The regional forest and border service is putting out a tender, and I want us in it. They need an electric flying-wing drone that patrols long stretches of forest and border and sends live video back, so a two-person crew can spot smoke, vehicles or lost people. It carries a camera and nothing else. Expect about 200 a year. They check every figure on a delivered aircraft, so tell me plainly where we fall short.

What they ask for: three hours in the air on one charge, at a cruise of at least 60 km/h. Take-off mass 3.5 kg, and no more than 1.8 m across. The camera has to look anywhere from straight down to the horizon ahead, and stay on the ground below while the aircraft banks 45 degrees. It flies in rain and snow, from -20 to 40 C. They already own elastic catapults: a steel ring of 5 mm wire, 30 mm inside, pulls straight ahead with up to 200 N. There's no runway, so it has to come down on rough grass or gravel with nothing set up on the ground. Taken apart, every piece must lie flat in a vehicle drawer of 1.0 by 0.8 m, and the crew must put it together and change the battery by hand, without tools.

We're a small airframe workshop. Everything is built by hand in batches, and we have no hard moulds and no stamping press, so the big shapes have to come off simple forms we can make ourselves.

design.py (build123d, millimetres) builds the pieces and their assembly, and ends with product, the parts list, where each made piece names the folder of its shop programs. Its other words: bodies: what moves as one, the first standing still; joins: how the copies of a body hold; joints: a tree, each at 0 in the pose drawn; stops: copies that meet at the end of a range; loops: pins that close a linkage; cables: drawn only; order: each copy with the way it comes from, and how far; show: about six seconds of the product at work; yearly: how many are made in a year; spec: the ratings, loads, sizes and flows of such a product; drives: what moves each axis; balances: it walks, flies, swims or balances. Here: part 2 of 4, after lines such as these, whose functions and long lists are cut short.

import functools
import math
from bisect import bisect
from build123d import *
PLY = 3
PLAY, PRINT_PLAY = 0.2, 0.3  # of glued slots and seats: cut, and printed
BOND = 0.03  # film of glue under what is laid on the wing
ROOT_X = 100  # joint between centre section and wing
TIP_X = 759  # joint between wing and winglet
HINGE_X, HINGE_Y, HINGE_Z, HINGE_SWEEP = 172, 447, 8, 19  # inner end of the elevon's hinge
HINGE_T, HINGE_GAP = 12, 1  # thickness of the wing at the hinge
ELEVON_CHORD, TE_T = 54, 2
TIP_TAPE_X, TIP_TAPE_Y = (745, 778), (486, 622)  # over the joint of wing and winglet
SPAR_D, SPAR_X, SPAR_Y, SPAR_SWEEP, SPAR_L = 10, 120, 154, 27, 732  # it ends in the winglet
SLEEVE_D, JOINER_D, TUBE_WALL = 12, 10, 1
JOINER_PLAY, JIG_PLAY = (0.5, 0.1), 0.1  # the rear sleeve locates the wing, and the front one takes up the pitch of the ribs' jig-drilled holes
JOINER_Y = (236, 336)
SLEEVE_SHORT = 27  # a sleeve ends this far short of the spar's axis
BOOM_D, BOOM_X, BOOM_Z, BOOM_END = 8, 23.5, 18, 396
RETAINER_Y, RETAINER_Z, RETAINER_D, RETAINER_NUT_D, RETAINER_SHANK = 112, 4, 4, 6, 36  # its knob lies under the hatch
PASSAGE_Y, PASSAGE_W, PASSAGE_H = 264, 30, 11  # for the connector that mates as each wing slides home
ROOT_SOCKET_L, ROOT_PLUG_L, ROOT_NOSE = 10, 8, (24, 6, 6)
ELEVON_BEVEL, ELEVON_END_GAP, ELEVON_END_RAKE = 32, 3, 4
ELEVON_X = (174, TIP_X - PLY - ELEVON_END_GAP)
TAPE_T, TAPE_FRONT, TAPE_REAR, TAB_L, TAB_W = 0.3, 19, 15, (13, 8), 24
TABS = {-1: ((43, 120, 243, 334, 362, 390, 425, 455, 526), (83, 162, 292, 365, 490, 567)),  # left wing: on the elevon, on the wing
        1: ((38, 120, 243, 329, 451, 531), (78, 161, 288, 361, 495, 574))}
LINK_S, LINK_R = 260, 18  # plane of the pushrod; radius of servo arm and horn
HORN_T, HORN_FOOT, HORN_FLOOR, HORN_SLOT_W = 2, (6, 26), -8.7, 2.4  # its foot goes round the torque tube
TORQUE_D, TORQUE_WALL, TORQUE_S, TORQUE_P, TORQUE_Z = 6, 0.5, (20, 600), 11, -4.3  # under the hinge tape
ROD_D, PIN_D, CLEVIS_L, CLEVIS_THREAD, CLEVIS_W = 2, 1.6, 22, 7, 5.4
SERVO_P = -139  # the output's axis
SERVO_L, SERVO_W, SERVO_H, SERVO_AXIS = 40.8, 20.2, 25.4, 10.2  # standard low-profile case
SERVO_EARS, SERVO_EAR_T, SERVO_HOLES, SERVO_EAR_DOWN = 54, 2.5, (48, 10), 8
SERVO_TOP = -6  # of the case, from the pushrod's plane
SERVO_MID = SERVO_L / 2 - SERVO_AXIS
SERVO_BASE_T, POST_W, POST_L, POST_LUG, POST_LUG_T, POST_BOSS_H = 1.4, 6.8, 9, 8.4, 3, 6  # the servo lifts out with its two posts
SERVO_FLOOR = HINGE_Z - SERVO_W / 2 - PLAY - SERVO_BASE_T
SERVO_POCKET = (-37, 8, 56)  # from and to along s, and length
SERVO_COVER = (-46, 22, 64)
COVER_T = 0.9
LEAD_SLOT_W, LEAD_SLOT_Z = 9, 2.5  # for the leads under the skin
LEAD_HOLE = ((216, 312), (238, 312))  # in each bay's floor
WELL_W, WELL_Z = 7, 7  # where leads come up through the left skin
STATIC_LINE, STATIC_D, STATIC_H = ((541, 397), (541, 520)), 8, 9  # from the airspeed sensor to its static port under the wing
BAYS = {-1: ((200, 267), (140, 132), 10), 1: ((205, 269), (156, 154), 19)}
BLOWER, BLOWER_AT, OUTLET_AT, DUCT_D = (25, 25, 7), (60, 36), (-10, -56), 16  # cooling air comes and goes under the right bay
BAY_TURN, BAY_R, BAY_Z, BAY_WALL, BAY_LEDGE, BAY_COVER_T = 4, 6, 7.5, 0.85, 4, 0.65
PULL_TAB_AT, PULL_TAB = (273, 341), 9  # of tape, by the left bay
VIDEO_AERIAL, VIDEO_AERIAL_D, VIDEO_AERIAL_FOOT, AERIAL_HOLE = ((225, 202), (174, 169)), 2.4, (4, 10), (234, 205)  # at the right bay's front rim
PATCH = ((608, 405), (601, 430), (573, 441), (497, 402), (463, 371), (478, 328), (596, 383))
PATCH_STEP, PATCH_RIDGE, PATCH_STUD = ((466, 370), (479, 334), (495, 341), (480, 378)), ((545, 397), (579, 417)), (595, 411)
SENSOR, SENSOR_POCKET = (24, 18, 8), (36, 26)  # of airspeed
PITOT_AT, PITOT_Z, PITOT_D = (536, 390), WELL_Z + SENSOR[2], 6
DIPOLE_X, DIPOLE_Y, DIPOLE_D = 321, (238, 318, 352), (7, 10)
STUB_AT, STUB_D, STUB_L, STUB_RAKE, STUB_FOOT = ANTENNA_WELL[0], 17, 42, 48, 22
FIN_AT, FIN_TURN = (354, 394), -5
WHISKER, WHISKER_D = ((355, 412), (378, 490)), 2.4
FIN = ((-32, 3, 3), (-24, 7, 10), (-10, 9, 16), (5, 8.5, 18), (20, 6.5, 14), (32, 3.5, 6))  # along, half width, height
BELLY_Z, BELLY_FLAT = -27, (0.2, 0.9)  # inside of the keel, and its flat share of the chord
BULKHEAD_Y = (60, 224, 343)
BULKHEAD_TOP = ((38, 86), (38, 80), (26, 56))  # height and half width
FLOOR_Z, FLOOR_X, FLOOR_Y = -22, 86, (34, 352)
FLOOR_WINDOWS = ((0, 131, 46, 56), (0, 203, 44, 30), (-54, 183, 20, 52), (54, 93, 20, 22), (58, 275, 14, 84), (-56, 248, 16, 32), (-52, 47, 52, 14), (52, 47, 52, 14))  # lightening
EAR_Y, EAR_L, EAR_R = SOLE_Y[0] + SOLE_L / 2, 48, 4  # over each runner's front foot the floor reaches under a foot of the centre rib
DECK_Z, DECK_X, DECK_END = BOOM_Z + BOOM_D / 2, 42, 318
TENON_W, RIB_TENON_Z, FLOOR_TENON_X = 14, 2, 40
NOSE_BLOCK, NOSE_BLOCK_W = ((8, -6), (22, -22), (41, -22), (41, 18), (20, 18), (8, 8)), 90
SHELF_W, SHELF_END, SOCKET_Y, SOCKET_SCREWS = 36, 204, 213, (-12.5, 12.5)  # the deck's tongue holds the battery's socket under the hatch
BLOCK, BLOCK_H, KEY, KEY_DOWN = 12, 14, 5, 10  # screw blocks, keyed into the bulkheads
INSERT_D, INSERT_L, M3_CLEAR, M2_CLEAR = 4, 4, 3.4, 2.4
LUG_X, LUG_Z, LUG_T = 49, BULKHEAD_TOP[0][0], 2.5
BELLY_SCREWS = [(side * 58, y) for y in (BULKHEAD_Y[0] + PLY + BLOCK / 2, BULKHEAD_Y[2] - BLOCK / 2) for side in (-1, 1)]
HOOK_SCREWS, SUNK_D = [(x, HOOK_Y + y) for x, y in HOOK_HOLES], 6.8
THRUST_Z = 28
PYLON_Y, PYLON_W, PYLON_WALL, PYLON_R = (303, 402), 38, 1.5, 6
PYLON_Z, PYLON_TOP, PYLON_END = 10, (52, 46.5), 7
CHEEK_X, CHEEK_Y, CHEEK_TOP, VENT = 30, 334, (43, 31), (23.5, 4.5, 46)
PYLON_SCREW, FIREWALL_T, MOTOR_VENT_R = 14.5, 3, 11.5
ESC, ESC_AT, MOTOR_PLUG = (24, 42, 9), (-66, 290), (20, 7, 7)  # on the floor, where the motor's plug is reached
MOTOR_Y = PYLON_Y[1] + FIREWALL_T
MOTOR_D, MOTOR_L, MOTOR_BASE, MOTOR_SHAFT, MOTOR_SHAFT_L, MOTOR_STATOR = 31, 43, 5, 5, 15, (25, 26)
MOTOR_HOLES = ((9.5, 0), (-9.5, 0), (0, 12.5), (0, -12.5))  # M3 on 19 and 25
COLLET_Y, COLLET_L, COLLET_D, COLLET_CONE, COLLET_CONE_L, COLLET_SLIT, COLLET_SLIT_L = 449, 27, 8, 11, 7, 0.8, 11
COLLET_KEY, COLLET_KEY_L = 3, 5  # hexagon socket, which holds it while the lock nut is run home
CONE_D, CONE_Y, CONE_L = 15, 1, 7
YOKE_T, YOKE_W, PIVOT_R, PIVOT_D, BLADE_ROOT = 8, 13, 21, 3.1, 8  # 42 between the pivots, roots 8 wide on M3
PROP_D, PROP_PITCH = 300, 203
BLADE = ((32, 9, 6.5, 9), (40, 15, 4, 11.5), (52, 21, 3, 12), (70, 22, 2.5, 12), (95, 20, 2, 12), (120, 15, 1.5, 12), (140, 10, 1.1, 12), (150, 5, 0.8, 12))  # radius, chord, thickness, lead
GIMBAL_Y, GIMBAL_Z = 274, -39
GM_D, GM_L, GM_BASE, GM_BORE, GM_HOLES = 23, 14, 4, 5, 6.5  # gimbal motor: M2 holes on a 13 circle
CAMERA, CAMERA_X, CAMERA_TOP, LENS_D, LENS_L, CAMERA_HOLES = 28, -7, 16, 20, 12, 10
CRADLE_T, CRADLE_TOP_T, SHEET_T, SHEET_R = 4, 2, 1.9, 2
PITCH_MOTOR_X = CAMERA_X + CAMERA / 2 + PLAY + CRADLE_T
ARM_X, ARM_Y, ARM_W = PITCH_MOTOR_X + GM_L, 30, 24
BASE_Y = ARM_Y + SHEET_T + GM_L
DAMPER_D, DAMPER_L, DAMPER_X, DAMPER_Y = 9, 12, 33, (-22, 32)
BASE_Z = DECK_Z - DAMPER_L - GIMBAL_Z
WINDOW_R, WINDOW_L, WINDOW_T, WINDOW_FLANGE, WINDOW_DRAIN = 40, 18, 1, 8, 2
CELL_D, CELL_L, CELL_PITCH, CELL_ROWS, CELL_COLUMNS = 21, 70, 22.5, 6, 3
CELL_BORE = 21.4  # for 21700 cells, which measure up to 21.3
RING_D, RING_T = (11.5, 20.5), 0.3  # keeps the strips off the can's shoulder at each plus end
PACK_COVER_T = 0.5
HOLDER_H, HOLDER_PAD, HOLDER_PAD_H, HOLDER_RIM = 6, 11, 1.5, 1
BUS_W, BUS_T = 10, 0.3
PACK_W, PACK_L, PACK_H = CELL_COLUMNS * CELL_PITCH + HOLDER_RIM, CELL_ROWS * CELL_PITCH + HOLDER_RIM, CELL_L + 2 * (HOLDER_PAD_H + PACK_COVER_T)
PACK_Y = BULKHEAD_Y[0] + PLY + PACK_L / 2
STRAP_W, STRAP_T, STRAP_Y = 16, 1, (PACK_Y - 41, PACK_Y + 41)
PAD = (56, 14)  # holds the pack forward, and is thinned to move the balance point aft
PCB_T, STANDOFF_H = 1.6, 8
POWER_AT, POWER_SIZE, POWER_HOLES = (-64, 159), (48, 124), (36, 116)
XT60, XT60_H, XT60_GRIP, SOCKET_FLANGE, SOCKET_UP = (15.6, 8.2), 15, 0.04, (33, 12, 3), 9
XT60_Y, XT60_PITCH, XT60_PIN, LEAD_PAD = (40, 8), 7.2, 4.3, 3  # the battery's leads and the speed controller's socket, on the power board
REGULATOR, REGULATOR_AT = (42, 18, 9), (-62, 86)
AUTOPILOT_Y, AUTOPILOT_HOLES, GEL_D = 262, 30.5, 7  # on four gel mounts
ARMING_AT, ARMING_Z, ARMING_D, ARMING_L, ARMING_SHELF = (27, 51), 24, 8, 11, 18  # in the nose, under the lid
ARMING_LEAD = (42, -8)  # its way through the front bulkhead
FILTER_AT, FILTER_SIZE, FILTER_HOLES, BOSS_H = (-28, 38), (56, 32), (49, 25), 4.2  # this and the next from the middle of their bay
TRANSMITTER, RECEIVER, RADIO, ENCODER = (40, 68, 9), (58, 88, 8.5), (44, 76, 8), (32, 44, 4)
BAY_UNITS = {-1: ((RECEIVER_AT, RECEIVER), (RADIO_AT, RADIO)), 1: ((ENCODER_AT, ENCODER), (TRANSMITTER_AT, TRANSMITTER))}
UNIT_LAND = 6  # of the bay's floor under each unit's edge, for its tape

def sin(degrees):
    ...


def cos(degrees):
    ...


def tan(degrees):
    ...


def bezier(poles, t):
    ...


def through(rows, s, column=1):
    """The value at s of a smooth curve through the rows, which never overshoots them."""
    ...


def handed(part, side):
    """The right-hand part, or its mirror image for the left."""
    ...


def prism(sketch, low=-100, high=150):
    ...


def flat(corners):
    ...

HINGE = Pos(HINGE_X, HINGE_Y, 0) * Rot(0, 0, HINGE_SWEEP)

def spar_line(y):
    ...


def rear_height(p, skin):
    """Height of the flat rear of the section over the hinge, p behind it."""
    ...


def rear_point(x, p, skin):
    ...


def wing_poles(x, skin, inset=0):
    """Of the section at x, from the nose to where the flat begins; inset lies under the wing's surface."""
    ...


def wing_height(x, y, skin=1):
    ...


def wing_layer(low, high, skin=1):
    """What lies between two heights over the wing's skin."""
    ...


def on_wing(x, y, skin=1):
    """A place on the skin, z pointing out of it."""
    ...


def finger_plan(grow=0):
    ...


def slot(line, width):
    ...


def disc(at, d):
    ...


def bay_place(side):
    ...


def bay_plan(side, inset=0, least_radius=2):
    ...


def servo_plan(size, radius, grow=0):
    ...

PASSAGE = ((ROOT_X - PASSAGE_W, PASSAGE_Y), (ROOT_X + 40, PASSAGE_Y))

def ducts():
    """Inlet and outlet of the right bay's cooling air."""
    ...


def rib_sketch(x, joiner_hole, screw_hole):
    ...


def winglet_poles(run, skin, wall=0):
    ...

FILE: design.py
def tip_layer(low, high, grow=0):
    """What lies between two heights over the joint of wing and winglet, within the tape's outline."""
    inner = TIP_TAPE_X[0] - 8
    wires = []
    for poles in [wing_poles(inner, 1) + [rear_point(inner, ELEVON_CHORD, 1)], *(winglet_poles(run, 1) for run in range(0, 29, 4))]:
        over, under = ([Edge.make_bezier(*poles[:5]).trim(0.2, 1).translate((0, 0, z)), Edge.make_line(*poles[4:]).translate((0, 0, z))] for z in (high, low))
        wires.append(Wire([*over, Edge.make_line(over[1] @ 1, under[1] @ 1), *under[::-1], Edge.make_line(under[0] @ 0, over[0] @ 0)]))
    (x0, x1), (y0, y1) = TIP_TAPE_X, TIP_TAPE_Y
    return Solid.make_loft(wires, ruled=True) & Solid.make_box(x1 - x0 + 2 * grow, y1 - y0 + 2 * grow, 40, Plane((x0 - grow, y0 - grow, 0)))


def make_left_tip_tape():
    return handed(tip_layer(1.5 * BOND, 1.5 * BOND + TAPE_T), -1)


def make_right_tip_tape():
    return tip_layer(1.5 * BOND, 1.5 * BOND + TAPE_T)


# Elevons, in the hinge's frame: x along the hinge, y aft, z up

def along_hinge(x, p=0):
    """How far along the hinge the line of flight at x lies, p behind the hinge."""
    return (x - HINGE_X) / cos(HINGE_SWEEP) + p * tan(HINGE_SWEEP)


ELEVON_HEEL = HINGE_GAP / 2 + HINGE_T * tan(ELEVON_BEVEL)
ELEVON_SECTION = [(p, rear_height(p, skin)) for p, skin in ((HINGE_GAP / 2, 1), (ELEVON_HEEL, -1), (ELEVON_CHORD, -1), (ELEVON_CHORD, 1))]
HORN_SLOT = ((LINK_S, HORN_FOOT[0]), (LINK_S, HORN_FOOT[1]))
TORQUE_SLOT = [(s, TORQUE_P) for s in TORQUE_S]


def elevon(side):
    with BuildPart() as flap:
        with BuildSketch(Plane.YZ):
            Polygon(*ELEVON_SECTION, align=None)
        extrude(amount=along_hinge(TIP_X, ELEVON_CHORD))
        for x, rake, keep in ((ELEVON_X[0], 0, Keep.TOP), (ELEVON_X[1], ELEVON_END_RAKE, Keep.BOTTOM)):
            split(bisect_by=Plane((along_hinge(x), 0, 0), z_dir=(cos(HINGE_SWEEP - rake), -sin(HINGE_SWEEP - rake), 0)), keep=keep)
        add(prism(slot(HORN_SLOT, HORN_SLOT_W), HORN_FLOOR, 5), mode=Mode.SUBTRACT)
        add(prism(slot(TORQUE_SLOT, TORQUE_D + 0.1), TORQUE_Z - TORQUE_D / 2, 5), mode=Mode.SUBTRACT)
    return handed(flap.part, side)


def make_left_elevon():
    return elevon(-1)


def make_right_elevon():
    return elevon(1)


def hinge_tape(side):
    with BuildPart() as tape:
        with BuildSketch():
            inner, outer = ELEVON_X[0] + 1, ELEVON_X[1] - 1.5
            Polygon(*[(along_hinge(x, p), p) for x, p in ((inner, -TAPE_FRONT), (outer, -TAPE_FRONT), (outer, TAPE_REAR), (inner, TAPE_REAR))], align=None)
            for tabs, edge, length in zip(TABS[side], (TAPE_REAR, -TAPE_FRONT), TAB_L):
                with Locations(*[(s, edge) for s in tabs]):
                    Rectangle(TAB_W, 2 * length)
            with Locations((LINK_S, TAPE_REAR)):
                RectangleRounded(HORN_T + 2, 2 * (TAPE_REAR - HORN_FOOT[0] + 2), 1, mode=Mode.SUBTRACT)
        extrude(amount=TAPE_T)
    return handed(tape.part, side)


def make_left_hinge_tape():
    return hinge_tape(-1)


def make_right_hinge_tape():
    return hinge_tape(1)


def make_horn():
    front, rear = HORN_FOOT
    with BuildPart() as horn:
        with BuildSketch() as outline:
            Polygon((front, HORN_FLOOR + 2), (front + 2, HORN_FLOOR), (rear, HORN_FLOOR), (rear, rear_height(rear, 1)), (2, LINK_R + 5), (-5, LINK_R + 1), (front, 1.5), align=None)
            fillet(outline.vertices().sort_by(Axis.Y)[-2:], 3)
            fillet(outline.vertices().sort_by_distance((front, 1.5, 0))[0], 3)
            with Locations((0, LINK_R)):
                Circle(PIN_D / 2 + 0.025, mode=Mode.SUBTRACT)
            with Locations((TORQUE_P, TORQUE_Z)):
                Circle((TORQUE_D + 0.1) / 2, mode=Mode.SUBTRACT)
        extrude(amount=HORN_T)
    return horn.part


ROD_L, ROD_THREAD = -SERVO_P - 2 * (CLEVIS_L - CLEVIS_THREAD), 12


def make_pushrod():
    with BuildPart() as rod:
        Cylinder(ROD_D / 2, ROD_L, align=(Align.CENTER, Align.CENTER, Align.MIN))
    return rod.part


def servo_holes():
    return [(x * SERVO_HOLES[0] / 2, y * SERVO_HOLES[1] / 2) for x in (-1, 1) for y in (-1, 1)]


# In the servo's seat: x aft, y up, z outward from under its ears
MOUNT_Y = SERVO_FLOOR - HINGE_Z
LUG_Y, POST_SCREW_Z = MOUNT_Y + SERVO_BASE_T + POST_BOSS_H, -POST_L - PLAY - POST_LUG / 2
POST_X = (-SERVO_HOLES[0] / 2, SERVO_HOLES[0] / 2)
SERVO_PILOT = 2.3  # for ST2.9 screws


def make_servo_mount():
    with BuildPart() as mount:
        with Locations((0, MOUNT_Y, SERVO_EAR_DOWN)):
            Box(SERVO_POCKET[2] - PRINT_PLAY, SERVO_BASE_T, SERVO_H + PLAY, align=(Align.CENTER, Align.MIN, Align.MAX))
        with Locations(*[Pos(x, LUG_Y, POST_SCREW_Z) * Rot(-90, 0, 0) for x in POST_X]):
            Box(POST_W, POST_LUG, POST_BOSS_H, align=(Align.CENTER, Align.CENTER, Align.MAX))
            Hole(SERVO_PILOT / 2)
    return mount.part


def make_servo_post():
    with BuildPart() as post:
        with BuildSketch():
            Rectangle(POST_W, SERVO_W - 2)
            with GridLocations(1, SERVO_HOLES[1], 1, 2):
                Circle(SERVO_PILOT / 2, mode=Mode.SUBTRACT)
        extrude(amount=-POST_L)
        with Locations((0, LUG_Y, -POST_L)):
            Box(POST_W, POST_LUG_T, POST_LUG + PLAY, align=(Align.CENTER, Align.MIN, Align.MAX))
        with Locations(Pos(0, LUG_Y, POST_SCREW_Z) * Rot(-90, 0, 0)):
            Hole(3.2 / 2)
    return post.part


def blister(wall):
    """The ridge over the servo's arm, open at the rear."""
    rows = ((-19, 2.5, 3), (-12, 5.5, 8.5), (0, 6, 9.5), (14, 6, 9.5), (30, 5, 8.5), (SERVO_MID + SERVO_COVER[2] / 2 - 0.5, 4.5, 8))  # along, half width, half height
    wires = []
    for k, (p, w, h) in enumerate(rows):
        plane = HINGE * Pos(LINK_S, SERVO_P + p + wall * (k == 0) + 2 * wall * (k == len(rows) - 1), HINGE_Z + LINK_R - 4) * Rot(90, 0, 0)
        wires.append(Wire([Edge.make_ellipse(w - wall, h - wall, Plane(plane))]))
    return Solid.make_loft(wires)


def servo_cover(side):
    with BuildPart() as ridge:
        add(blister(0))
        add(wing_layer(-30, COVER_T / 2), mode=Mode.SUBTRACT)
    with BuildPart() as cover:
        add(wing_layer(BOND, COVER_T))
        add(prism(servo_plan(SERVO_COVER, 4)), mode=Mode.INTERSECT)
        add(ridge.part)
        add(blister(COVER_T), mode=Mode.SUBTRACT)
    return handed(cover.part, side)


def make_left_servo_cover():
    return servo_cover(-1)


def make_right_servo_cover():
    return servo_cover(1)


# Root bays and the fittings of the left wing

BAY_FLOOR = BAY_Z + BAY_WALL


def filter_holes():
    return [(x * FILTER_HOLES[0] / 2, y * FILTER_HOLES[1] / 2) for x in (-1, 1) for y in (-1, 1)]


def bay_liner(side):
    rim = BAYS[side][2]
    with BuildPart() as room:
        add(prism(bay_plan(side, PLAY / 2 + BAY_WALL), BAY_FLOOR, 45))
        add(wing_layer(-BAY_COVER_T - BAY_WALL, 50), mode=Mode.SUBTRACT)
    with BuildPart() as rebate:
        add(prism(bay_plan(side, rim - BAY_LEDGE - 0.4, 0.3)))
        add(wing_layer(PLAY - BAY_COVER_T - 0.05, 50), mode=Mode.INTERSECT)
    with BuildPart() as liner:
        add(prism(bay_plan(side, PLAY / 2), BAY_Z, 45))
        add(wing_layer(PLAY, 50), mode=Mode.SUBTRACT)
        add(room.part, mode=Mode.SUBTRACT)
        add(prism(bay_plan(side, rim), BAY_FLOOR, 45), mode=Mode.SUBTRACT)
        add(rebate.part, mode=Mode.SUBTRACT)
        add(prism(slot(PASSAGE, PASSAGE_W - 2), BAY_FLOOR + 0.4, BAY_Z + PASSAGE_H), mode=Mode.SUBTRACT)  # for the leads
        add(prism(slot(LEAD_HOLE, 2 * LEAD_SLOT_W), 0, BAY_FLOOR + 1), mode=Mode.SUBTRACT)
        with BuildSketch(bay_place(side)):
            for at, (width, length, _) in BAY_UNITS[side]:
                with Locations(at):
                    RectangleRounded(width - 2 * UNIT_LAND, length - 2 * UNIT_LAND, BAY_R)  # lightening, closed by the unit over it
        extrude(amount=BAY_FLOOR + 1, mode=Mode.SUBTRACT)
        if side > 0:
            for at in ducts():
                add(prism(disc(at, DUCT_D), 0, BAY_FLOOR + 1), mode=Mode.SUBTRACT)
            add(prism(disc(AERIAL_HOLE, 5), BAY_FLOOR + 1), mode=Mode.SUBTRACT)
            with BuildSketch(bay_place(side) * Pos(*FILTER_AT, BAY_FLOOR)):
                with Locations(*filter_holes()):
                    Circle(2.6)
            extrude(amount=BOSS_H)
            with Locations(bay_place(side) * Pos(*FILTER_AT, BAY_FLOOR + BOSS_H)):
                with Locations(*filter_holes()):
                    Hole(1.7 / 2, BOSS_H + BAY_WALL)  # pilots for ST2.2 screws
    return handed(liner.part, side)


def make_left_bay_liner():
    return bay_liner(-1)


def make_right_bay_liner():
    return bay_liner(1)


def bay_sheet(side, low, high, grow=0):
    """A rectangle of the wing's surface, about the middle of the bay."""
    width, length = (size - 2 * (BAYS[side][2] - BAY_LEDGE - grow) for size in BAYS[side][1])
    with BuildPart() as sheet:
        add(wing_layer(low, high).transform_shape(Plane(bay_place(side)).forward_transform))
        Box(width, length, 100, mode=Mode.INTERSECT)
    return sheet.part


def bay_cover(side):
    return handed(bay_sheet(side, PLAY - BAY_COVER_T, PLAY), side)


def make_left_bay_cover():
    return bay_cover(-1)


def make_right_bay_cover():
    return bay_cover(1)


def make_sensor_cover():
    with BuildSketch() as plan:
        Polygon(*PATCH, align=None)
        fillet(plan.vertices(), 9)
        add(servo_plan((SERVO_COVER[0], SERVO_COVER[1] + 0.3, SERVO_COVER[2] + 0.6), 4), mode=Mode.SUBTRACT)
    with BuildPart() as cover:
        add(wing_layer(BOND, COVER_T))
        add(prism(plan.sketch), mode=Mode.INTERSECT)
        add(wing_layer(COVER_T / 2, 2 * COVER_T) & prism(flat(PATCH_STEP)))
        add(wing_layer(COVER_T / 2, 3 * COVER_T) & prism(slot(PATCH_RIDGE, 4)))
        with Locations(on_wing(*PATCH_STUD) * Pos(0, 0, COVER_T / 2)):
            Cone(3, 2, 1.6, align=(Align.CENTER, Align.CENTER, Align.MIN))
        add(prism(disc(PITOT_AT, 2 * PITOT_D), PITOT_Z + PLAY, wing_height(*PITOT_AT) + COVER_T / 2))  # the probe's socket
        add(prism(disc(PITOT_AT, PITOT_D + PRINT_PLAY)), mode=Mode.SUBTRACT)
    return handed(cover.part, -1)


def make_pull_tab():
    with BuildPart() as tab:
        Box(PULL_TAB, PULL_TAB, TAPE_T, align=(Align.CENTER, Align.CENTER, Align.MIN))
    return tab.part


def fin_body(wall):
    place = Pos(*FIN_AT, wing_height(*FIN_AT) - 1) * Rot(0, 0, FIN_TURN)
    ends = {0: 2 * wall, len(FIN) - 1: 2 * wall}
    return Solid.make_loft([Wire([Edge.make_ellipse(w - wall, h + 2 - wall, Plane(place * Pos(0, y + ends.get(k, 0), 0) * Rot(90, 0, 0)))]) for k, (y, w, h) in enumerate(FIN)])


def whisker_place():
    root, tip = (Vector(x, y, wing_height(x, y) + lift) for (x, y), lift in zip(WHISKER, (4, 9)))
    return Plane(root, z_dir=tip - root).location


def make_antenna_fairing():
    with BuildPart() as room:
        add(fin_body(1.2))
        with Locations(whisker_place()):
            Cylinder(WHISKER_D / 2 + 1.2, 40, align=(Align.CENTER, Align.CENTER, Align.MIN), mode=Mode.SUBTRACT)  # the whisker's socket
    with BuildPart() as fairing:
        add(fin_body(0))
        add(room.part, mode=Mode.SUBTRACT)
        add(wing_layer(-30, BOND), mode=Mode.SUBTRACT)
        with Locations(whisker_place()):
            Cylinder((WHISKER_D + PRINT_PLAY) / 2, 40, align=(Align.CENTER, Align.CENTER, Align.MIN), mode=Mode.SUBTRACT)
    return handed(fairing.part, -1)


# Plywood box

INNER_X = ROOT_X - PLY


def make_centre_rib():
    with BuildPart() as rib:
        with BuildSketch():
            add(rib_sketch(ROOT_X, JOINER_D + JIG_PLAY, RETAINER_D + 0.5))
            with Locations((EAR_Y, FLOOR_Z)):
                Rectangle(EAR_L, 2 * PLY, align=(Align.CENTER, Align.MIN))  # its foot
            with Locations(*[(y + PLY / 2, RIB_TENON_Z) for y in BULKHEAD_Y]):
                Rectangle(PLY + PLAY, TENON_W + PLAY, mode=Mode.SUBTRACT)
        extrude(amount=PLY, dir=(0, 0, 1))
    return rib.part


def bulkhead_sketch(k):
    top, half = BULKHEAD_TOP[k]
    low, high = (wing_height(ROOT_X, BULKHEAD_Y[k] + PLY / 2, skin) for skin in (-1, 1))
    with BuildSketch() as bulkhead:
        Polygon((0, FLOOR_Z), (FLOOR_X, FLOOR_Z), (INNER_X, low), (INNER_X, high - 1), (half, top if k < 2 else high - 1), (half - 6, top), (0, top), align=None)
        with Locations((INNER_X, RIB_TENON_Z)):
            Rectangle(2 * PLY, TENON_W)
        with Locations((FLOOR_TENON_X, FLOOR_Z)):
            Rectangle(TENON_W, 2 * PLY)
        with Locations(*[(LUG_X, LUG_Z - KEY_DOWN)] * (k < 2), *[(BELLY_SCREWS[1][0], BELLY_Z + KEY_DOWN)] * (k != 1)):
            Rectangle(KEY + PRINT_PLAY, KEY + PRINT_PLAY, mode=Mode.SUBTRACT)
        if k:
            with Locations((BOOM_X, BOOM_Z)):
                Circle((BOOM_D + PLAY) / 2, mode=Mode.SUBTRACT)
        mirror(about=Plane.YZ)
    return bulkhead.sketch


def make_front_bulkhead():  # closed, so that the cooling air goes over it and leaves its rain in the nose
    with BuildPart() as bulkhead:
        with BuildSketch():
            add(bulkhead_sketch(0))
            with Locations((ARMING_AT[0], ARMING_Z + PLY / 2)):
                Rectangle(ARMING_SHELF - 6 + PLAY, PLY + PLAY, mode=Mode.SUBTRACT)
            with Locations(ARMING_LEAD):
                Circle(1.5, mode=Mode.SUBTRACT)
        extrude(amount=PLY)
    return bulkhead.part


def make_switch_shelf():
    with BuildPart() as shelf:
        with BuildSketch() as plan:
            Rectangle(ARMING_SHELF, 2 * (BULKHEAD_Y[0] - ARMING_AT[1]))
            fillet(plan.vertices().group_by(Axis.Y)[0], 4)
            with Locations((0, BULKHEAD_Y[0] - ARMING_AT[1])):
                Rectangle(ARMING_SHELF - 6, 2 * PLY)
            Circle((ARMING_D + PLAY) / 2, mode=Mode.SUBTRACT)
        extrude(amount=PLY)
    return shelf.part


def make_middle_bulkhead():
    with BuildPart() as bulkhead:
        with BuildSketch():
            add(bulkhead_sketch(1))
            with Locations((-64, 4), (64, 4)):
                RectangleRounded(50, 35, 6, mode=Mode.SUBTRACT)  # for the leads
            with Locations((0, -1)):
                RectangleRounded(60, 20, 8, mode=Mode.SUBTRACT)
            with Locations((0, DECK_Z + PLY / 2)):
                Rectangle(SHELF_W + PLAY, PLY + PLAY, mode=Mode.SUBTRACT)
        extrude(amount=PLY)
    return bulkhead.part


def make_rear_bulkhead():
    with BuildPart() as bulkhead:
        with BuildSketch():
            add(bulkhead_sketch(2))
            with Locations((0, 13.5)):
                RectangleRounded(28, 17, 4, mode=Mode.SUBTRACT)  # for the motor's leads and their plug
            with Locations((-42, -1), (42, -1)):
                SlotOverall(44, 16, mode=Mode.SUBTRACT)  # lightening
        extrude(amount=PLY)
    return bulkhead.part


def power_holes():
    return [(x * POWER_HOLES[0] / 2, y * POWER_HOLES[1] / 2) for x in (-1, 1) for y in (-1, 1)]


def make_floor():
    with BuildPart() as floor:
        with BuildSketch() as plan:
            with Locations((0, sum(FLOOR_Y) / 2)):
                RectangleRounded(2 * FLOOR_X, FLOOR_Y[1] - FLOOR_Y[0], 12)
            with Locations((0, EAR_Y)):
                Rectangle(2 * ROOT_X, EAR_L)
            fillet(plan.vertices().sort_by_distance((0, EAR_Y, 0))[:4], EAR_R)
            with Locations(*[(side * FLOOR_TENON_X, y + PLY / 2) for y in BULKHEAD_Y for side in (-1, 1)]):
                Rectangle(TENON_W + PLAY, PLY + PLAY, mode=Mode.SUBTRACT)
            with Locations(*BELLY_SCREWS):
                Rectangle(BLOCK + PRINT_PLAY, BLOCK + PRINT_PLAY, mode=Mode.SUBTRACT)
            with Locations((0, GIMBAL_Y + WINDOW_L / 2)):
                RectangleRounded(2 * WINDOW_R + 8, 2 * WINDOW_R + WINDOW_L + 2, 10, mode=Mode.SUBTRACT)
            with Locations(*[(side * (PACK_W / 2 + 1.5), y) for y in STRAP_Y for side in (-1, 1)]):
                SlotOverall(STRAP_W + 4, 3, rotation=90, mode=Mode.SUBTRACT)
            with Locations(POWER_AT):
                with Locations(*power_holes()):
                    Circle(M3_CLEAR / 2, mode=Mode.SUBTRACT)
            for x, y, *size in FLOOR_WINDOWS:
                with Locations((x, y)):
                    RectangleRounded(*size, 6, mode=Mode.SUBTRACT)
        extrude(amount=PLY)
        with Locations(*[(*at, PLY) for at in HOOK_SCREWS]):
            CounterSinkHole(M3_CLEAR / 2, SUNK_D / 2, counter_sink_angle=90)
    return floor.part


def damper_places():
    return [(side * DAMPER_X, y) for y in DAMPER_Y for side in (-1, 1)]


def autopilot_holes():
    return [(x * AUTOPILOT_HOLES / 2, y * AUTOPILOT_HOLES / 2) for x in (-1, 1) for y in (-1, 1)]


def make_deck():
    front = BULKHEAD_Y[1] + PLY
    with BuildPart() as deck:
        with BuildSketch() as plan:
            with Locations((0, front)):
                Rectangle(2 * DECK_X, DECK_END - front, align=(Align.CENTER, Align.MIN))
                fillet(plan.vertices().group_by(Axis.Y)[-1], 6)
                Rectangle(SHELF_W, front - SHELF_END, align=(Align.CENTER, Align.MAX))
            with Locations((0, SOCKET_Y)):
                Rectangle(*(size + PLAY for size in XT60), mode=Mode.SUBTRACT)
            with Locations(*[(x, SOCKET_Y) for x in SOCKET_SCREWS], *[(x, GIMBAL_Y + y) for x, y in damper_places()], *[(x, AUTOPILOT_Y + y) for x, y in autopilot_holes()]):
                Circle(M3_CLEAR / 2, mode=Mode.SUBTRACT)
            with Locations((0, AUTOPILOT_Y)):
                SlotOverall(54, 20, rotation=90, mode=Mode.SUBTRACT)  # this and the next are lightening
            with Locations((0, DECK_END - 15)):
                SlotOverall(36, 18, mode=Mode.SUBTRACT)
        extrude(amount=PLY)
    return deck.part


def make_nose_block():
    with BuildPart() as block:
        with BuildSketch(Plane.YZ):
            Polygon(*NOSE_BLOCK, align=None)
        extrude(amount=NOSE_BLOCK_W / 2, both=True)
    return block.part


def make_screw_block():
    with BuildPart() as block:
        Box(BLOCK, BLOCK, BLOCK_H, align=(Align.CENTER, Align.CENTER, Align.MAX))
        chamfer(block.edges().filter_by(Axis.Z), 0.8)
        with Locations((0, BLOCK / 2, -KEY_DOWN)):
            Box(KEY, PLY - PLAY, KEY, align=(Align.CENTER, Align.MIN, Align.CENTER))
        chamfer(block.edges().group_by(Axis.Y)[-1], 0.5)
        Hole(INSERT_D / 2)
    return block.part


# Motor pylon and propeller

def pylon_screws():
    return [(x * PYLON_SCREW, y * PYLON_SCREW) for x in (-1, 1) for y in (-1, 1)]


def make_motor_pylon():
    front, rear = PYLON_Y
    seat = BULKHEAD_Y[2] + PLY
    tunnel_top = lambda y: bezier(PYLON_TOP, (y - front) / (rear - front))
    cheek_top = lambda y: bezier(CHEEK_TOP, (y - CHEEK_Y) / (rear - CHEEK_Y))
    wall = PYLON_WALL
    bodies = ((Mode.ADD, (front, rear), PYLON_W, PYLON_Z, tunnel_top, 0, PYLON_R),  # the tunnel
              (Mode.ADD, (CHEEK_Y, rear - 1), 2 * CHEEK_X, PYLON_Z + 2, cheek_top, 0, 4),  # its cheeks
              (Mode.SUBTRACT, (front - 1, rear - PYLON_END), PYLON_W, PYLON_Z, tunnel_top, wall, PYLON_R),
              (Mode.SUBTRACT, (CHEEK_Y + wall, rear - 2 * PYLON_END), 2 * CHEEK_X, BOOM_Z + BOOM_D / 2, cheek_top, wall, 3))
    with BuildPart() as pylon:
        for mode, ends, width, low, top, inset, radius in bodies:
            for y in ends:
                with BuildSketch(Plane.XZ.offset(-y)):
                    with Locations((0, low + inset)):
                        RectangleRounded(width - 2 * inset, top(y) - low - 2 * inset, radius - inset, align=(Align.CENTER, Align.MIN))
            loft(mode=mode)
        with Locations((0, seat, BULKHEAD_TOP[2][0] + 0.5)):
            Box(80, 60, 30, align=(Align.CENTER, Align.MAX, Align.MAX), mode=Mode.SUBTRACT)  # clears deck and bulkhead
        add(prism(finger_plan(1 + PRINT_PLAY)), mode=Mode.SUBTRACT)
        vent_x, vent_w, vent_l = VENT
        with BuildSketch(Plane.XY.offset(CHEEK_TOP[1] - 2)):
            with Locations(*[(side * vent_x, CHEEK_Y + 4 + vent_l / 2) for side in (-1, 1)]):
                SlotOverall(vent_l, vent_w, rotation=90)
        extrude(amount=20, mode=Mode.SUBTRACT)
        with BuildSketch(Plane.XZ.offset(-seat)):
            with Locations((-BOOM_X, BOOM_Z), (BOOM_X, BOOM_Z)):
                Circle((BOOM_D + PRINT_PLAY) / 2)
        extrude(amount=seat - BOOM_END - PLAY, mode=Mode.SUBTRACT)
        with BuildSketch(Plane.XZ.offset(-rear)):
            with Locations((0, THRUST_Z)):
                Circle(MOTOR_D / 2 + 0.75)  # clears the motor's screws, and passes its plug
                with Locations(*pylon_screws()):
                    Circle(INSERT_D / 2)
        extrude(amount=PYLON_END, mode=Mode.SUBTRACT)
    return pylon.part


def make_firewall():
    with BuildPart() as firewall:
        with BuildSketch():
            RectangleRounded(PYLON_W, 2 * (THRUST_Z - PYLON_Z) + 1, PYLON_R)
            Circle(4.5, mode=Mode.SUBTRACT)
            with Locations(*MOTOR_HOLES, *pylon_screws()):
                Circle(M3_CLEAR / 2, mode=Mode.SUBTRACT)
            with PolarLocations(MOTOR_VENT_R, 4, 45):
                Circle(2.5, mode=Mode.SUBTRACT)  # for the leads and cooling air
        extrude(amount=FIREWALL_T)
    return firewall.part


COLLET_THREAD, COLLET_PITCH = 12, 1.25
COLLET_BORE_L = MOTOR_Y + MOTOR_L + MOTOR_SHAFT_L - COLLET_Y + 1


def make_collet():
    with BuildPart() as collet:
        with BuildSketch(Plane.XZ):
            Polygon((MOTOR_SHAFT / 2 + 0.3, 0), (COLLET_CONE / 2, 0), (COLLET_D / 2, COLLET_CONE_L), (COLLET_D / 2, COLLET_L - 0.8), (COLLET_D / 2 - 0.8, COLLET_L), (0, COLLET_L),
                    (0, COLLET_BORE_L + MOTOR_SHAFT / 2 / tan(59)), (MOTOR_SHAFT / 2, COLLET_BORE_L), (MOTOR_SHAFT / 2, 0.3), align=None)
        revolve(axis=Axis.Z)
        with PolarLocations(0, 2, 0, 180):
            Box(2 * COLLET_CONE, COLLET_SLIT, 2 * COLLET_SLIT_L, mode=Mode.SUBTRACT)
        with Locations((0, 0, COLLET_L)):
            Hole(COLLET_KEY / 2)
        with BuildSketch(Plane.XY.offset(COLLET_L)):
            RegularPolygon(COLLET_KEY / 2 + 0.03, 6, major_radius=False)
        extrude(amount=-COLLET_KEY_L, mode=Mode.SUBTRACT)
    return collet.part


CONE_BORE = bezier((COLLET_CONE, COLLET_D), CONE_Y / COLLET_CONE_L)
CONE_NECK = COLLET_D + 0.2
CONE_TAPER_L = COLLET_CONE_L * (CONE_BORE - CONE_NECK) / (COLLET_CONE - COLLET_D)


def make_collet_cone():
    with BuildPart() as cone:
        with BuildSketch(Plane.XZ):
            Polygon((CONE_BORE / 2, 0), (CONE_D / 2 - 0.5, 0), (CONE_D / 2, 0.5), (CONE_D / 2, CONE_L), (CONE_NECK / 2, CONE_L), (CONE_NECK / 2, CONE_TAPER_L), align=None)
        revolve(axis=Axis.Z)
    return cone.part


FORK_X, FORK_W = PIVOT_R - 6, BLADE_ROOT + PLAY


def make_yoke():
    with BuildPart() as yoke:
        with BuildSketch(Plane.XZ):
            SlotCenterToCenter(2 * PIVOT_R, YOKE_T)
            with Locations((-PIVOT_R, 0), (PIVOT_R, 0)):
                Circle(PIVOT_D / 2, mode=Mode.SUBTRACT)
        extrude(amount=YOKE_W / 2, both=True)
        with Locations((-FORK_X - 10, 0), (FORK_X + 10, 0)):
            Box(20, FORK_W, 2 * YOKE_T, mode=Mode.SUBTRACT)
        with Locations((0, 0, YOKE_T / 2)):
            CounterSinkHole(COLLET_D / 2 + 0.05, COLLET_D / 2 + 0.4, counter_sink_angle=90)
    return yoke.part


# Camera gimbal, about the point where its axes cross

def motor_holes():
    return [(GM_HOLES * cos(a), GM_HOLES * sin(a)) for a in range(45, 360, 90)]


def motor_seat(length):
    """A strip that ends round a gimbal motor's seat at the origin, and runs length along +x."""
    with BuildSketch() as seat:
        Circle(ARM_W / 2)
        Rectangle(length, ARM_W, align=(Align.MIN, Align.CENTER))
        Circle(GM_BORE / 2, mode=Mode.SUBTRACT)
        with Locations(*motor_holes()):
            Circle(M2_CLEAR / 2, mode=Mode.SUBTRACT)
    return seat.sketch

def base_plate():
    front, rear = DAMPER_Y[0] - 6, DAMPER_Y[1] + 7
    with BuildSketch() as plate:
        with Locations((0, (front + rear) / 2)):
            RectangleRounded(2 * DAMPER_X + 12, rear - front, 6)
            RectangleRounded(2 * DAMPER_X - 14, rear - front - 22, 8, mode=Mode.SUBTRACT)
        with Locations((0, rear)):
            Rectangle(ARM_W, BASE_Y - SHEET_R - rear, align=(Align.CENTER, Align.MIN))
        with Locations(*damper_places()):
            Circle(M3_CLEAR / 2, mode=Mode.SUBTRACT)
    return plate.sketch


BASE_LEG = BASE_Z - SHEET_T - SHEET_R


def make_gimbal_base():
    with BuildPart() as base:
        extrude(Pos(0, 0, BASE_Z - SHEET_T) * base_plate(), amount=SHEET_T)
        revolve(base.faces().sort_by(Axis.Y)[-1], Axis((0, BASE_Y - SHEET_R, BASE_LEG), (-1, 0, 0)), 90)
        extrude(Plane((0, BASE_Y, 0), x_dir=(0, 0, 1), z_dir=(0, 1, 0)) * motor_seat(BASE_LEG), amount=SHEET_T)
    return base.part


def make_gimbal_arm():
    with BuildPart() as arm:
        extrude(Plane((0, ARM_Y, 0), x_dir=(1, 0, 0), z_dir=(0, 1, 0)) * motor_seat(ARM_X - SHEET_R), amount=SHEET_T)
        revolve(arm.faces().sort_by(Axis.X)[-1], Axis((ARM_X - SHEET_R, ARM_Y - SHEET_R, 0), (0, 0, -1)), 90)
        extrude(Plane.YZ.offset(ARM_X) * motor_seat(ARM_Y - SHEET_R), amount=SHEET_T)
    return arm.part


def camera_holes():
    return [(CAMERA_X + x * CAMERA_HOLES, y * CAMERA_HOLES) for x in (-1, 1) for y in (-1, 1)]


def make_camera_cradle():
    inner = PITCH_MOTOR_X - CRADLE_T
    with BuildPart() as cradle:
        with BuildSketch(Plane.YZ.offset(inner)):
            Circle(GM_D / 2)
            Polygon((-GM_D / 2, 0), (GM_D / 2, 0), (CAMERA / 2, CAMERA_TOP), (-CAMERA / 2, CAMERA_TOP), align=None)
        extrude(amount=CRADLE_T)
        with BuildSketch(Plane.XY.offset(CAMERA_TOP)) as top:
            with Locations((PITCH_MOTOR_X, 0)):
                Rectangle(CAMERA + PLAY + CRADLE_T, CAMERA, align=(Align.MAX, Align.CENTER))
            fillet(top.vertices().group_by(Axis.X)[0], 3)
            with Locations(*camera_holes()):
                Circle(M2_CLEAR / 2, mode=Mode.SUBTRACT)
            with Locations((CAMERA_X, 0)):
                Circle(6, mode=Mode.SUBTRACT)
        extrude(amount=CRADLE_TOP_T)
        with Locations(Plane.ZY.offset(-inner)):
            Hole(GM_BORE / 2, CRADLE_T)
            with Locations(*motor_holes()):
                CounterBoreHole(M2_CLEAR / 2, 2.2, CRADLE_T - SHEET_T, CRADLE_T)
    return cradle.part


# Battery

def make_cell_holder():
    with BuildPart() as holder:
        with BuildSketch():
            with GridLocations(CELL_PITCH, CELL_PITCH, CELL_COLUMNS + 1, CELL_ROWS + 1):
                Rectangle(HOLDER_PAD, HOLDER_PAD)
            RectangleRounded(PACK_W, PACK_L, 3, mode=Mode.INTERSECT)
        extrude(amount=HOLDER_PAD_H)
        with BuildSketch(Plane.XY.offset(HOLDER_PAD_H)):
            RectangleRounded(PACK_W, PACK_L, 3)
            with GridLocations(CELL_PITCH, CELL_PITCH, CELL_COLUMNS, CELL_ROWS):
                Circle(CELL_BORE / 2, mode=Mode.SUBTRACT)
        extrude(amount=HOLDER_H)
    return holder.part


def make_pack_cover():  # insulates the strips
    with BuildPart() as cover:
        with BuildSketch():
            RectangleRounded(PACK_W, PACK_L, 3)
        extrude(amount=PACK_COVER_T)
    return cover.part


BUS_L = (CELL_COLUMNS - 1) * CELL_PITCH + BUS_W
TERMINAL_TAB = (PACK_W - BUS_L) / 2  # it ends under the cover, where its lead is soldered on and sleeved


def make_series_strip():
    with BuildPart() as strip:
        with BuildSketch():
            RectangleRounded(BUS_L, CELL_PITCH + BUS_W, 1)
            with GridLocations(CELL_PITCH, 1, CELL_COLUMNS - 1, 1):
                RectangleRounded(CELL_PITCH - BUS_W, CELL_PITCH - BUS_W, 1, mode=Mode.SUBTRACT)
        extrude(amount=BUS_T)
    return strip.part


def make_terminal_strip():
    with BuildPart() as strip:
        with BuildSketch():
            with Locations((-TERMINAL_TAB / 2, 0)):
                RectangleRounded(BUS_L + TERMINAL_TAB, BUS_W, 1)
        extrude(amount=BUS_T)
    return strip.part


def make_battery_pad():
    with BuildPart() as pad:
        with BuildSketch():
            RectangleRounded(*PAD, 4)
        extrude(amount=BULKHEAD_Y[1] - PACK_Y - PACK_L / 2)
    return pad.part


# Circuit boards

def bare_board(size, *drilled):
    with BuildPart() as board:
        with BuildSketch():
            RectangleRounded(*size, 3)
            for holes, d in drilled:
                with Locations(*holes):
                    Circle(d / 2, mode=Mode.SUBTRACT)
        extrude(amount=PCB_T)
    return board.part


def make_power_board():
    return bare_board(POWER_SIZE, (power_holes(), 3.2), *[([(side * XT60_PITCH / 2, y) for side in (-1, 1)], d) for y, d in zip(XT60_Y, (LEAD_PAD, XT60_PIN + PLAY))])


def make_filter_board():
    return bare_board(FILTER_SIZE, (filter_holes(), 2.7))


# Bought parts

UP, DOWN = (Align.CENTER, Align.CENTER, Align.MIN), (Align.CENTER, Align.CENTER, Align.MAX)


def tube(outer, inner, length, nose=0, mouth=0):
    """nose chamfers it outside at both ends, mouth inside at the first."""
    with BuildPart() as piece:
        Cylinder(outer / 2, length, align=UP)
        if nose:
            chamfer(piece.edges().filter_by(GeomType.CIRCLE), nose)
        Cylinder(inner / 2, length, align=UP, mode=Mode.SUBTRACT)
        if mouth:
            Cone(inner / 2 + mouth, inner / 2, mouth, align=UP, mode=Mode.SUBTRACT)
    return piece.part


SLEEVE_L = [round(spar_line(y) - SLEEVE_SHORT - ROOT_X) for y in JOINER_Y]
JOINER_L = [2 * (ROOT_X + length - 4) for length in SLEEVE_L]
BOOM_L, TORQUE_L = BOOM_END - BULKHEAD_Y[1], TORQUE_S[1] - TORQUE_S[0]


def make_spar():
    return tube(SPAR_D, SPAR_D - 2 * TUBE_WALL, SPAR_L)


def make_front_sleeve():
    return tube(SLEEVE_D, JOINER_D + JOINER_PLAY[0], SLEEVE_L[0], mouth=0.5)


def make_rear_sleeve():
    return tube(SLEEVE_D, JOINER_D + JOINER_PLAY[1], SLEEVE_L[1], mouth=0.5)


def make_front_joiner():
    return tube(JOINER_D, JOINER_D - 2 * TUBE_WALL, JOINER_L[0], nose=0.8)


def make_rear_joiner():
    return tube(JOINER_D, JOINER_D - 2 * TUBE_WALL, JOINER_L[1], nose=0.8)


def make_torque_tube():
    return tube(TORQUE_D, TORQUE_D - 2 * TORQUE_WALL, TORQUE_L)


def make_motor_boom():
    return tube(BOOM_D, BOOM_D - 2 * TUBE_WALL, BOOM_L)


def make_retainer_nut():
    with BuildPart() as nut:
        Cylinder(5.5, 1.5, align=UP)
        Cylinder(RETAINER_NUT_D / 2, PLY - 0.1, align=DOWN)
        Hole(RETAINER_D / 2)
    return nut.part


def make_wing_retainer():
    with BuildPart() as screw:
        with Locations((0, 0, RETAINER_SHANK)):
            Cylinder(7, 6, align=UP)
            with PolarLocations(7.2, 12):
                Cylinder(0.9, 6, align=UP, mode=Mode.SUBTRACT)
        Cylinder(4, RETAINER_SHANK, align=UP)
        Cylinder(RETAINER_D / 2, 8, align=DOWN)
    return screw.part


def root_housing(length):
    with BuildPart() as housing:
        with BuildSketch():
            RectangleRounded(PASSAGE_W - 0.1, PASSAGE_H - 0.1, 3)
        extrude(amount=length)
    return housing.part


def make_root_socket():
    with BuildPart() as socket:
        add(root_housing(ROOT_SOCKET_L))
        Box(*(size + 1 for size in ROOT_NOSE), align=UP, mode=Mode.SUBTRACT)
    return socket.part


def make_root_plug():
    with BuildPart() as plug:
        add(root_housing(ROOT_PLUG_L))
        Box(*ROOT_NOSE, align=DOWN)
        chamfer(plug.edges().group_by(Axis.Z)[0], 1)
    return plug.part


def make_motor_stator():
    stator_d, stack = MOTOR_STATOR
    with BuildPart() as stator:
        with BuildSketch():
            Circle(MOTOR_D / 2)
            with PolarLocations(MOTOR_VENT_R, 4, 45):
                Circle(2.6, mode=Mode.SUBTRACT)
            with Locations(*MOTOR_HOLES):
                Circle(1.5, mode=Mode.SUBTRACT)
        extrude(amount=MOTOR_BASE)
        Cylinder(6, MOTOR_L - 5, align=UP)  # the tube that holds both bearings
        with BuildSketch(Plane.XY.offset(MOTOR_BASE + 4)):
            Circle(stator_d / 2)
            with PolarLocations(stator_d * 0.42, 12):
                Rectangle(stator_d * 0.3, 1, mode=Mode.SUBTRACT)  # twelve coils
        extrude(amount=stack)
        Hole(MOTOR_SHAFT / 2 + 0.02, 2 * MOTOR_L)
    return stator.part


def make_motor_rotor():
    bore = MOTOR_STATOR[0] / 2 + 0.3
    with BuildPart() as rotor:
        with BuildSketch(Plane.XZ):
            Polygon((bore, MOTOR_BASE + 0.5), (MOTOR_D / 2, MOTOR_BASE + 0.5), (MOTOR_D / 2, MOTOR_L - 6), (MOTOR_D / 2 - 4, MOTOR_L), (MOTOR_SHAFT / 2, MOTOR_L),
                    (MOTOR_SHAFT / 2, MOTOR_L + MOTOR_SHAFT_L - 0.5), (MOTOR_SHAFT / 2 - 0.5, MOTOR_L + MOTOR_SHAFT_L), (0, MOTOR_L + MOTOR_SHAFT_L), (0, -2), (MOTOR_SHAFT / 2 + 1, -2), (MOTOR_SHAFT / 2 + 1, -0.1),
                    (MOTOR_SHAFT / 2, -0.1), (MOTOR_SHAFT / 2, MOTOR_L - 4.9), (4, MOTOR_L - 4.9), (4, MOTOR_L - 3), (bore - 2, MOTOR_L - 3), (bore, MOTOR_L - 6), align=None)
        revolve(axis=Axis.Z)
        with Locations((0, 0, MOTOR_L)):
            with PolarLocations(8.5, 6):
                Hole(2.2, 4)
    return rotor.part


def blade_section(radius):
    chord, thick, lead = (through(BLADE, radius, k) for k in (1, 2, 3))
    pitch = math.degrees(math.atan(PROP_PITCH / (2 * math.pi * radius)))
    spot = lambda along, out: Vector(radius - PIVOT_R, 0, -lead) + Vector(0, cos(pitch), sin(pitch)) * (along - 0.45) * chord + Vector(0, sin(pitch), -cos(pitch)) * (out - 0.2) * thick
    return Wire([Edge.make_bezier(spot(0, 0), spot(0, 1.1), spot(0.55, 1), spot(1, 0)), Edge.make_bezier(spot(1, 0), spot(0.6, -0.3), spot(0, -0.45), spot(0, 0))])


def make_propeller_blade():
    stop, neck = PIVOT_R - FORK_X, BLADE[0][0] - PIVOT_R
    with BuildPart() as blade:
        with BuildSketch(Plane.XZ):
            Circle(4.2)
            Polygon((-stop, -2), (-stop, -3.5), (-2, -5), (neck - 2, -13), (neck + 2, -13), (neck + 2, -6), (4.5, 0), (3.5, stop), (2, stop), (0, 0), align=None)  # its heels stop it open and folded
            Circle(PIVOT_D / 2, mode=Mode.SUBTRACT)
        extrude(amount=BLADE_ROOT / 2, both=True)
        add(Solid.make_loft([blade_section(BLADE[0][0] + (PROP_D / 2 - BLADE[0][0]) * k / 14) for k in range(15)]))
    return blade.part


MOTOR_SOCKET = Pos(0, (ESC[1] - MOTOR_PLUG[1]) / 2 - 1, ESC[2] + MOTOR_PLUG[2])


def make_speed_controller():
    with BuildPart() as unit:
        Box(*ESC, align=UP)
        fillet(unit.edges().filter_by(Axis.Y), 1.5)
        with Locations((0, -2, ESC[2])):
            with GridLocations(3.4, 1, 6, 1):
                Box(1.2, ESC[1] - 20, 3, align=UP)
        with Locations(MOTOR_SOCKET):
            Box(*MOTOR_PLUG, align=DOWN)
            Box(MOTOR_PLUG[0] - 3, MOTOR_PLUG[1] - 2, 6, align=DOWN, mode=Mode.SUBTRACT)
    return unit.part


def make_motor_plug():
    with BuildPart() as plug:
        Box(*MOTOR_PLUG, align=UP)
        Box(MOTOR_PLUG[0] - 3, MOTOR_PLUG[1] - 2 + XT60_GRIP, 6, align=DOWN)
    return plug.part


def make_servo_case():
    with BuildPart() as case:
        with Locations((SERVO_MID, 0)):
            Box(SERVO_L, SERVO_W, SERVO_H, align=DOWN)
        fillet(case.edges().filter_by(Axis.Z), 1)
        with BuildSketch(Pos(SERVO_MID, 0, -SERVO_EAR_DOWN)):
            RectangleRounded(SERVO_EARS, SERVO_W - 2, 1.5)
            with Locations(*servo_holes()):
                Circle(3.2 / 2, mode=Mode.SUBTRACT)
        extrude(amount=SERVO_EAR_T)
        Cylinder(6.5, 1.5, align=UP)
        Cylinder(3, 8, mode=Mode.SUBTRACT)
    return case.part


def make_servo_output():
    with BuildPart() as output:
        with Locations((0, 0, -4)):
            Cylinder(5.9 / 2, 3 - SERVO_TOP + 0.5, align=UP)
        with Locations((0, 0, -SERVO_TOP)):
            Hole(1.5, 6)
    return output.part


def make_servo_arm():
    with BuildPart() as arm:
        with BuildSketch():
            Circle(4.5)
            Polygon((-4.2, 0), (4.2, 0), (2.6, LINK_R), (-2.6, LINK_R), align=None)
            with Locations((0, LINK_R)):
                Circle(2.6)
            with Locations((0, LINK_R), (0, LINK_R - 3.5), (0, LINK_R - 7)):
                Circle(PIN_D / 2 + 0.025, mode=Mode.SUBTRACT)
        extrude(amount=HORN_T / 2, both=True)
        Cylinder(4.5, 4, align=DOWN)
        with Locations((0, 0, -0.5)):
            Cylinder(5.9 / 2, 4, align=DOWN, mode=Mode.SUBTRACT)
        Hole(1.6)
    return arm.part


def make_clevis():
    with BuildPart() as clevis:
        with BuildSketch():
            with Locations((5, 0)):
                SlotCenterToCenter(10, 4.4)
            Circle(PIN_D / 2, mode=Mode.SUBTRACT)
        extrude(amount=CLEVIS_W / 2 - 0.7, both=True)
        with BuildSketch(Plane.YZ.offset(11)):
            Circle(1.9)
        extrude(amount=CLEVIS_L - 11)
        Box(19, 10, HORN_T + PLAY, mode=Mode.SUBTRACT)
        with Locations(Plane.YZ.offset(CLEVIS_L)):
            Hole(ROD_D / 2, CLEVIS_THREAD + 2)
    return clevis.part


def make_clevis_pin():
    with BuildPart() as pin:
        Cylinder(PIN_D / 2, CLEVIS_W - 1)
    return pin.part


def make_gimbal_stator():
    with BuildPart() as stator:
        Cylinder(GM_D / 2, GM_BASE, align=UP)
        with Locations(*motor_holes()):
            Hole(1, GM_BASE)
        with Locations((0, 0, GM_BASE)):
            Cylinder(9, 6, align=UP)
        Hole(GM_BORE / 2 + 1, 2 * GM_L)
    return stator.part


def make_gimbal_rotor():
    with BuildPart() as rotor:
        with BuildSketch(Plane.XZ):
            Polygon((GM_BORE / 2, 0.5), (GM_BORE / 2 + 0.98, 0.5), (GM_BORE / 2 + 0.98, GM_BASE + 6.2), (9.3, GM_BASE + 6.2), (9.3, GM_BASE + 0.4), (GM_D / 2, GM_BASE + 0.4),
                    (GM_D / 2, GM_L - 0.6), (GM_D / 2 - 0.6, GM_L), (GM_BORE / 2, GM_L), align=None)
        revolve(axis=Axis.Z)
        with Locations(*[(x, y, GM_L) for x, y in motor_holes()]):
            Hole(1, 4)
    return rotor.part


def make_cable_bush():
    with BuildPart() as bush:
        Cylinder(GM_BORE / 2 + 1, 0.6, align=UP)
        Cylinder((GM_BORE - PLAY) / 2, SHEET_T, align=DOWN)
        Hole(GM_BORE / 2 - 0.5)
    return bush.part


CAMERA_H = 26


def make_camera():
    with BuildPart() as camera:
        with Locations((CAMERA_X, 0, CAMERA_TOP)):
            Box(CAMERA, CAMERA, CAMERA_H, align=DOWN)
            fillet(camera.edges().filter_by(Axis.Z), 2)
            Cylinder(LENS_D / 2, CAMERA_H + LENS_L, align=DOWN)
        with Locations((CAMERA_X, 0, CAMERA_TOP - CAMERA_H - LENS_L)):
            Cone(LENS_D / 2 - 1.5, LENS_D / 2 - 4, 2, align=UP, mode=Mode.SUBTRACT)
        with Locations(*[(x, y, CAMERA_TOP) for x, y in camera_holes()]):
            Hole(1, 4)
    return camera.part


def buffer(d):
    with BuildPart() as mount:
        Cylinder(d / 2, DAMPER_L, align=UP)
        with Locations((0, 0, 0), (0, 0, DAMPER_L)):
            Cylinder(1.5, 9.6, mode=Mode.SUBTRACT)
    return mount.part


def make_damper():
    return buffer(DAMPER_D)


def make_gel_mount():
    return buffer(GEL_D)


def make_cell():
    with BuildPart() as cell:
        with Locations((0, 0, -RING_T / 2)):
            Cylinder(CELL_D / 2, CELL_L - RING_T)
        fillet(cell.edges().filter_by(GeomType.CIRCLE), 0.6)
        Cylinder(5, CELL_L / 2, align=UP)  # the plus cap
    return cell.part


def make_insulating_ring():
    return tube(*RING_D[::-1], RING_T)


def make_battery_strap():
    with BuildPart() as strap:
        with BuildSketch(Plane.XZ):
            with Locations((0, (PACK_H - PLY) / 2)):
                RectangleRounded(PACK_W + 2 * STRAP_T, PACK_H + PLY + 2 * STRAP_T, STRAP_T)
                Rectangle(PACK_W, PACK_H + PLY, mode=Mode.SUBTRACT)
        extrude(amount=STRAP_W / 2, both=True)
    return strap.part


def module(size, *blocks, radius=2):
    """A sold electronic unit: its case or board, and the blocks (x, y, width, length, height) that stand on it."""
    with BuildPart() as unit:
        with BuildSketch():
            RectangleRounded(*size[:2], radius)
        extrude(amount=size[2])
        for x, y, *block in blocks:
            with Locations((x, y, size[2])):
                Box(*block, align=UP)
    return unit.part


BMS = (30, 62, 1.6)


def make_protection_board():
    return module(BMS, *[(x, y, 8, 6, 2.3) for x in (-6, 6) for y in (-22, -13, -4)], (0, 12, 8, 8, 1.5), (-11, 10, 4.5, 12.5, 4.5), (0, 26, 19, 5, 3.5))  # switches, monitor, fuse, balance socket


def make_autopilot():
    with BuildPart() as autopilot:
        add(module((38, 38, PCB_T), (0, 0, 20, 20, 5), *[(x, 0, 4.5, 20, 4.3) for x in (-16.5, 16.5)], *[(0, y, 20, 4.5, 4.3) for y in (-16.5, 16.5)]))
        with Locations(*autopilot_holes()):
            Hole(3.2 / 2)
    return autopilot.part


def make_gimbal_driver():
    return module((32, 44, 3), (0, -4, 12, 12, 1.5), (-8, 8, 5, 5, 1), (8, 8, 5, 5, 1), (0, 19, 26, 5, 4.3), (0, -19, 14, 5, 4.3))


def make_servo_regulator():
    return module(REGULATOR)


def make_blower():
    with BuildPart() as blower:
        add(module(BLOWER, radius=6))
        Cylinder(DUCT_D / 2 - 1, BLOWER[2] - 1, align=UP, mode=Mode.SUBTRACT)
        with Locations((-3, 0, 1)):
            Box(10, BLOWER[1], BLOWER[2] - 2, align=(Align.CENTER, Align.MAX, Align.MIN), mode=Mode.SUBTRACT)
    return blower.part


def make_video_encoder():
    return module(ENCODER, *[(x, 0, 1.4, 30, 5) for x in range(-12, 13, 4)], (0, 19, 22, 5, 4.3), (0, -19, 22, 5, 4.3))


def make_video_transmitter():
    return module(TRANSMITTER, radius=12)


def make_transmitter_sink():
    return module((24, 54, 3), radius=10)


def make_satellite_receiver():
    return module(RECEIVER)


def make_satellite_antenna():
    return module((41, 72, 3.5), radius=1)


def make_control_radio():
    return module(RADIO, (0, -8, 34, 44, 2))


SENSOR_PLACE = Pos(-PITOT_AT[0], PITOT_AT[1], WELL_Z) * Rot(0, 0, -SPAR_SWEEP)


def make_airspeed_sensor():
    with BuildPart() as sensor:
        add(module(SENSOR))
        with Locations((0, 0, SENSOR[2]), SENSOR_PLACE.inverse() * Pos(-STATIC_LINE[0][0], STATIC_LINE[0][1], WELL_Z) * Rot(180, 0, 0)):
            Hole(1, 3)  # for the pitot and the static pressure
    return sensor.part


def make_static_port():
    with BuildPart() as port:
        Cylinder(STATIC_D / 2, STATIC_H, align=UP)
        Cylinder(0.5, STATIC_H - 2, align=UP, mode=Mode.SUBTRACT)
        with Locations(Pos(0, 0, STATIC_H - 2.5) * Rot(90, 0, 0)):
            Cylinder(0.75, STATIC_D, align=UP, mode=Mode.SUBTRACT)
    return port.part


def make_pitot_probe():
    with BuildPart() as probe:
        with BuildLine() as path:
            FilletPolyline((0, 0, 0), (0, 0, 20), (-17, 5, 20), (-19, -22, 20), radius=5)
        with BuildSketch():
            Circle(PITOT_D / 2)
            Circle(1, mode=Mode.SUBTRACT)
        sweep(path=path.line)
    return probe.part


def make_dipole_antenna():
    with BuildPart() as dipole:
        for front, rear, d in zip(DIPOLE_Y, DIPOLE_Y[1:], DIPOLE_D):
            with Locations((0, 0, front - DIPOLE_Y[0])):
                Cylinder(d / 2, rear - front, align=UP)
        fillet(dipole.edges().group_by(Axis.Z)[0] + dipole.edges().group_by(Axis.Z)[-1], 2)
    return dipole.part


def make_whisker_antenna():
    with BuildPart() as whisker:
        Cylinder(WHISKER_D / 2, math.dist(*WHISKER), align=UP)
    return whisker.part


def make_video_antenna():
    with BuildPart() as antenna:
        Cylinder(VIDEO_AERIAL_D / 2, math.dist(*VIDEO_AERIAL), align=UP)
        Box(VIDEO_AERIAL_D / 2, *VIDEO_AERIAL_FOOT, align=(Align.MAX, Align.CENTER, Align.MIN))  # its adhesive foot
    return antenna.part


STUB_KNEE = Pos(0, 0, STUB_FOOT) * Rot(STUB_RAKE - 90, 0, 0)


def make_stub_antenna():
    with BuildPart() as stub:
        with BuildLine() as path:
            FilletPolyline((0, 0, 0), STUB_KNEE.position, (STUB_KNEE * Pos(0, 0, STUB_L)).position, radius=STUB_D * 0.7)
        with BuildSketch():
            Circle(STUB_D / 2)
        sweep(path=path.line)
    return stub.part


def make_antenna_cap():
    with BuildPart() as cap:
        Cylinder(STUB_D / 2, 7, align=UP)
        fillet(cap.edges().sort_by(Axis.Z)[-1], 4)
    return cap.part


def xt60_body(height):
    with BuildPart() as body:
        Box(*XT60, height, align=UP)
        chamfer(body.edges().filter_by(Axis.Z).group_by(Axis.X)[0], 2.5)  # its key
    return body.part


def make_power_socket():
    with BuildPart() as socket:
        add(xt60_body(XT60_H))
        with Locations((0, 0, 8)):
            Box(XT60[0] - 5, XT60[1] - 2, 7, align=UP, mode=Mode.SUBTRACT)
        with GridLocations(XT60_PITCH, 1, 2, 1):
            Cylinder(XT60_PIN / 2, PCB_T + 1.5, align=DOWN)
    return socket.part


def make_battery_socket():
    with BuildPart() as socket:
        add(xt60_body(SOCKET_UP))
        Box(*SOCKET_FLANGE, align=DOWN)
        with Locations((0, 0, SOCKET_UP)):
            Box(XT60[0] - 5, XT60[1] - 2, 7, align=DOWN, mode=Mode.SUBTRACT)
        with Locations(*[(x, 0) for x in SOCKET_SCREWS]):
            Hole(1.5)
        with GridLocations(XT60_PITCH, 1, 2, 1):
            Cylinder(XT60_PIN / 2, SOCKET_FLANGE[2] + 3, align=DOWN)
    return socket.part


def make_power_plug():
    with BuildPart() as plug:
        add(xt60_body(9))
        Box(XT60[0] - 5, XT60[1] - 2 + XT60_GRIP, 7, align=DOWN)
    return plug.part
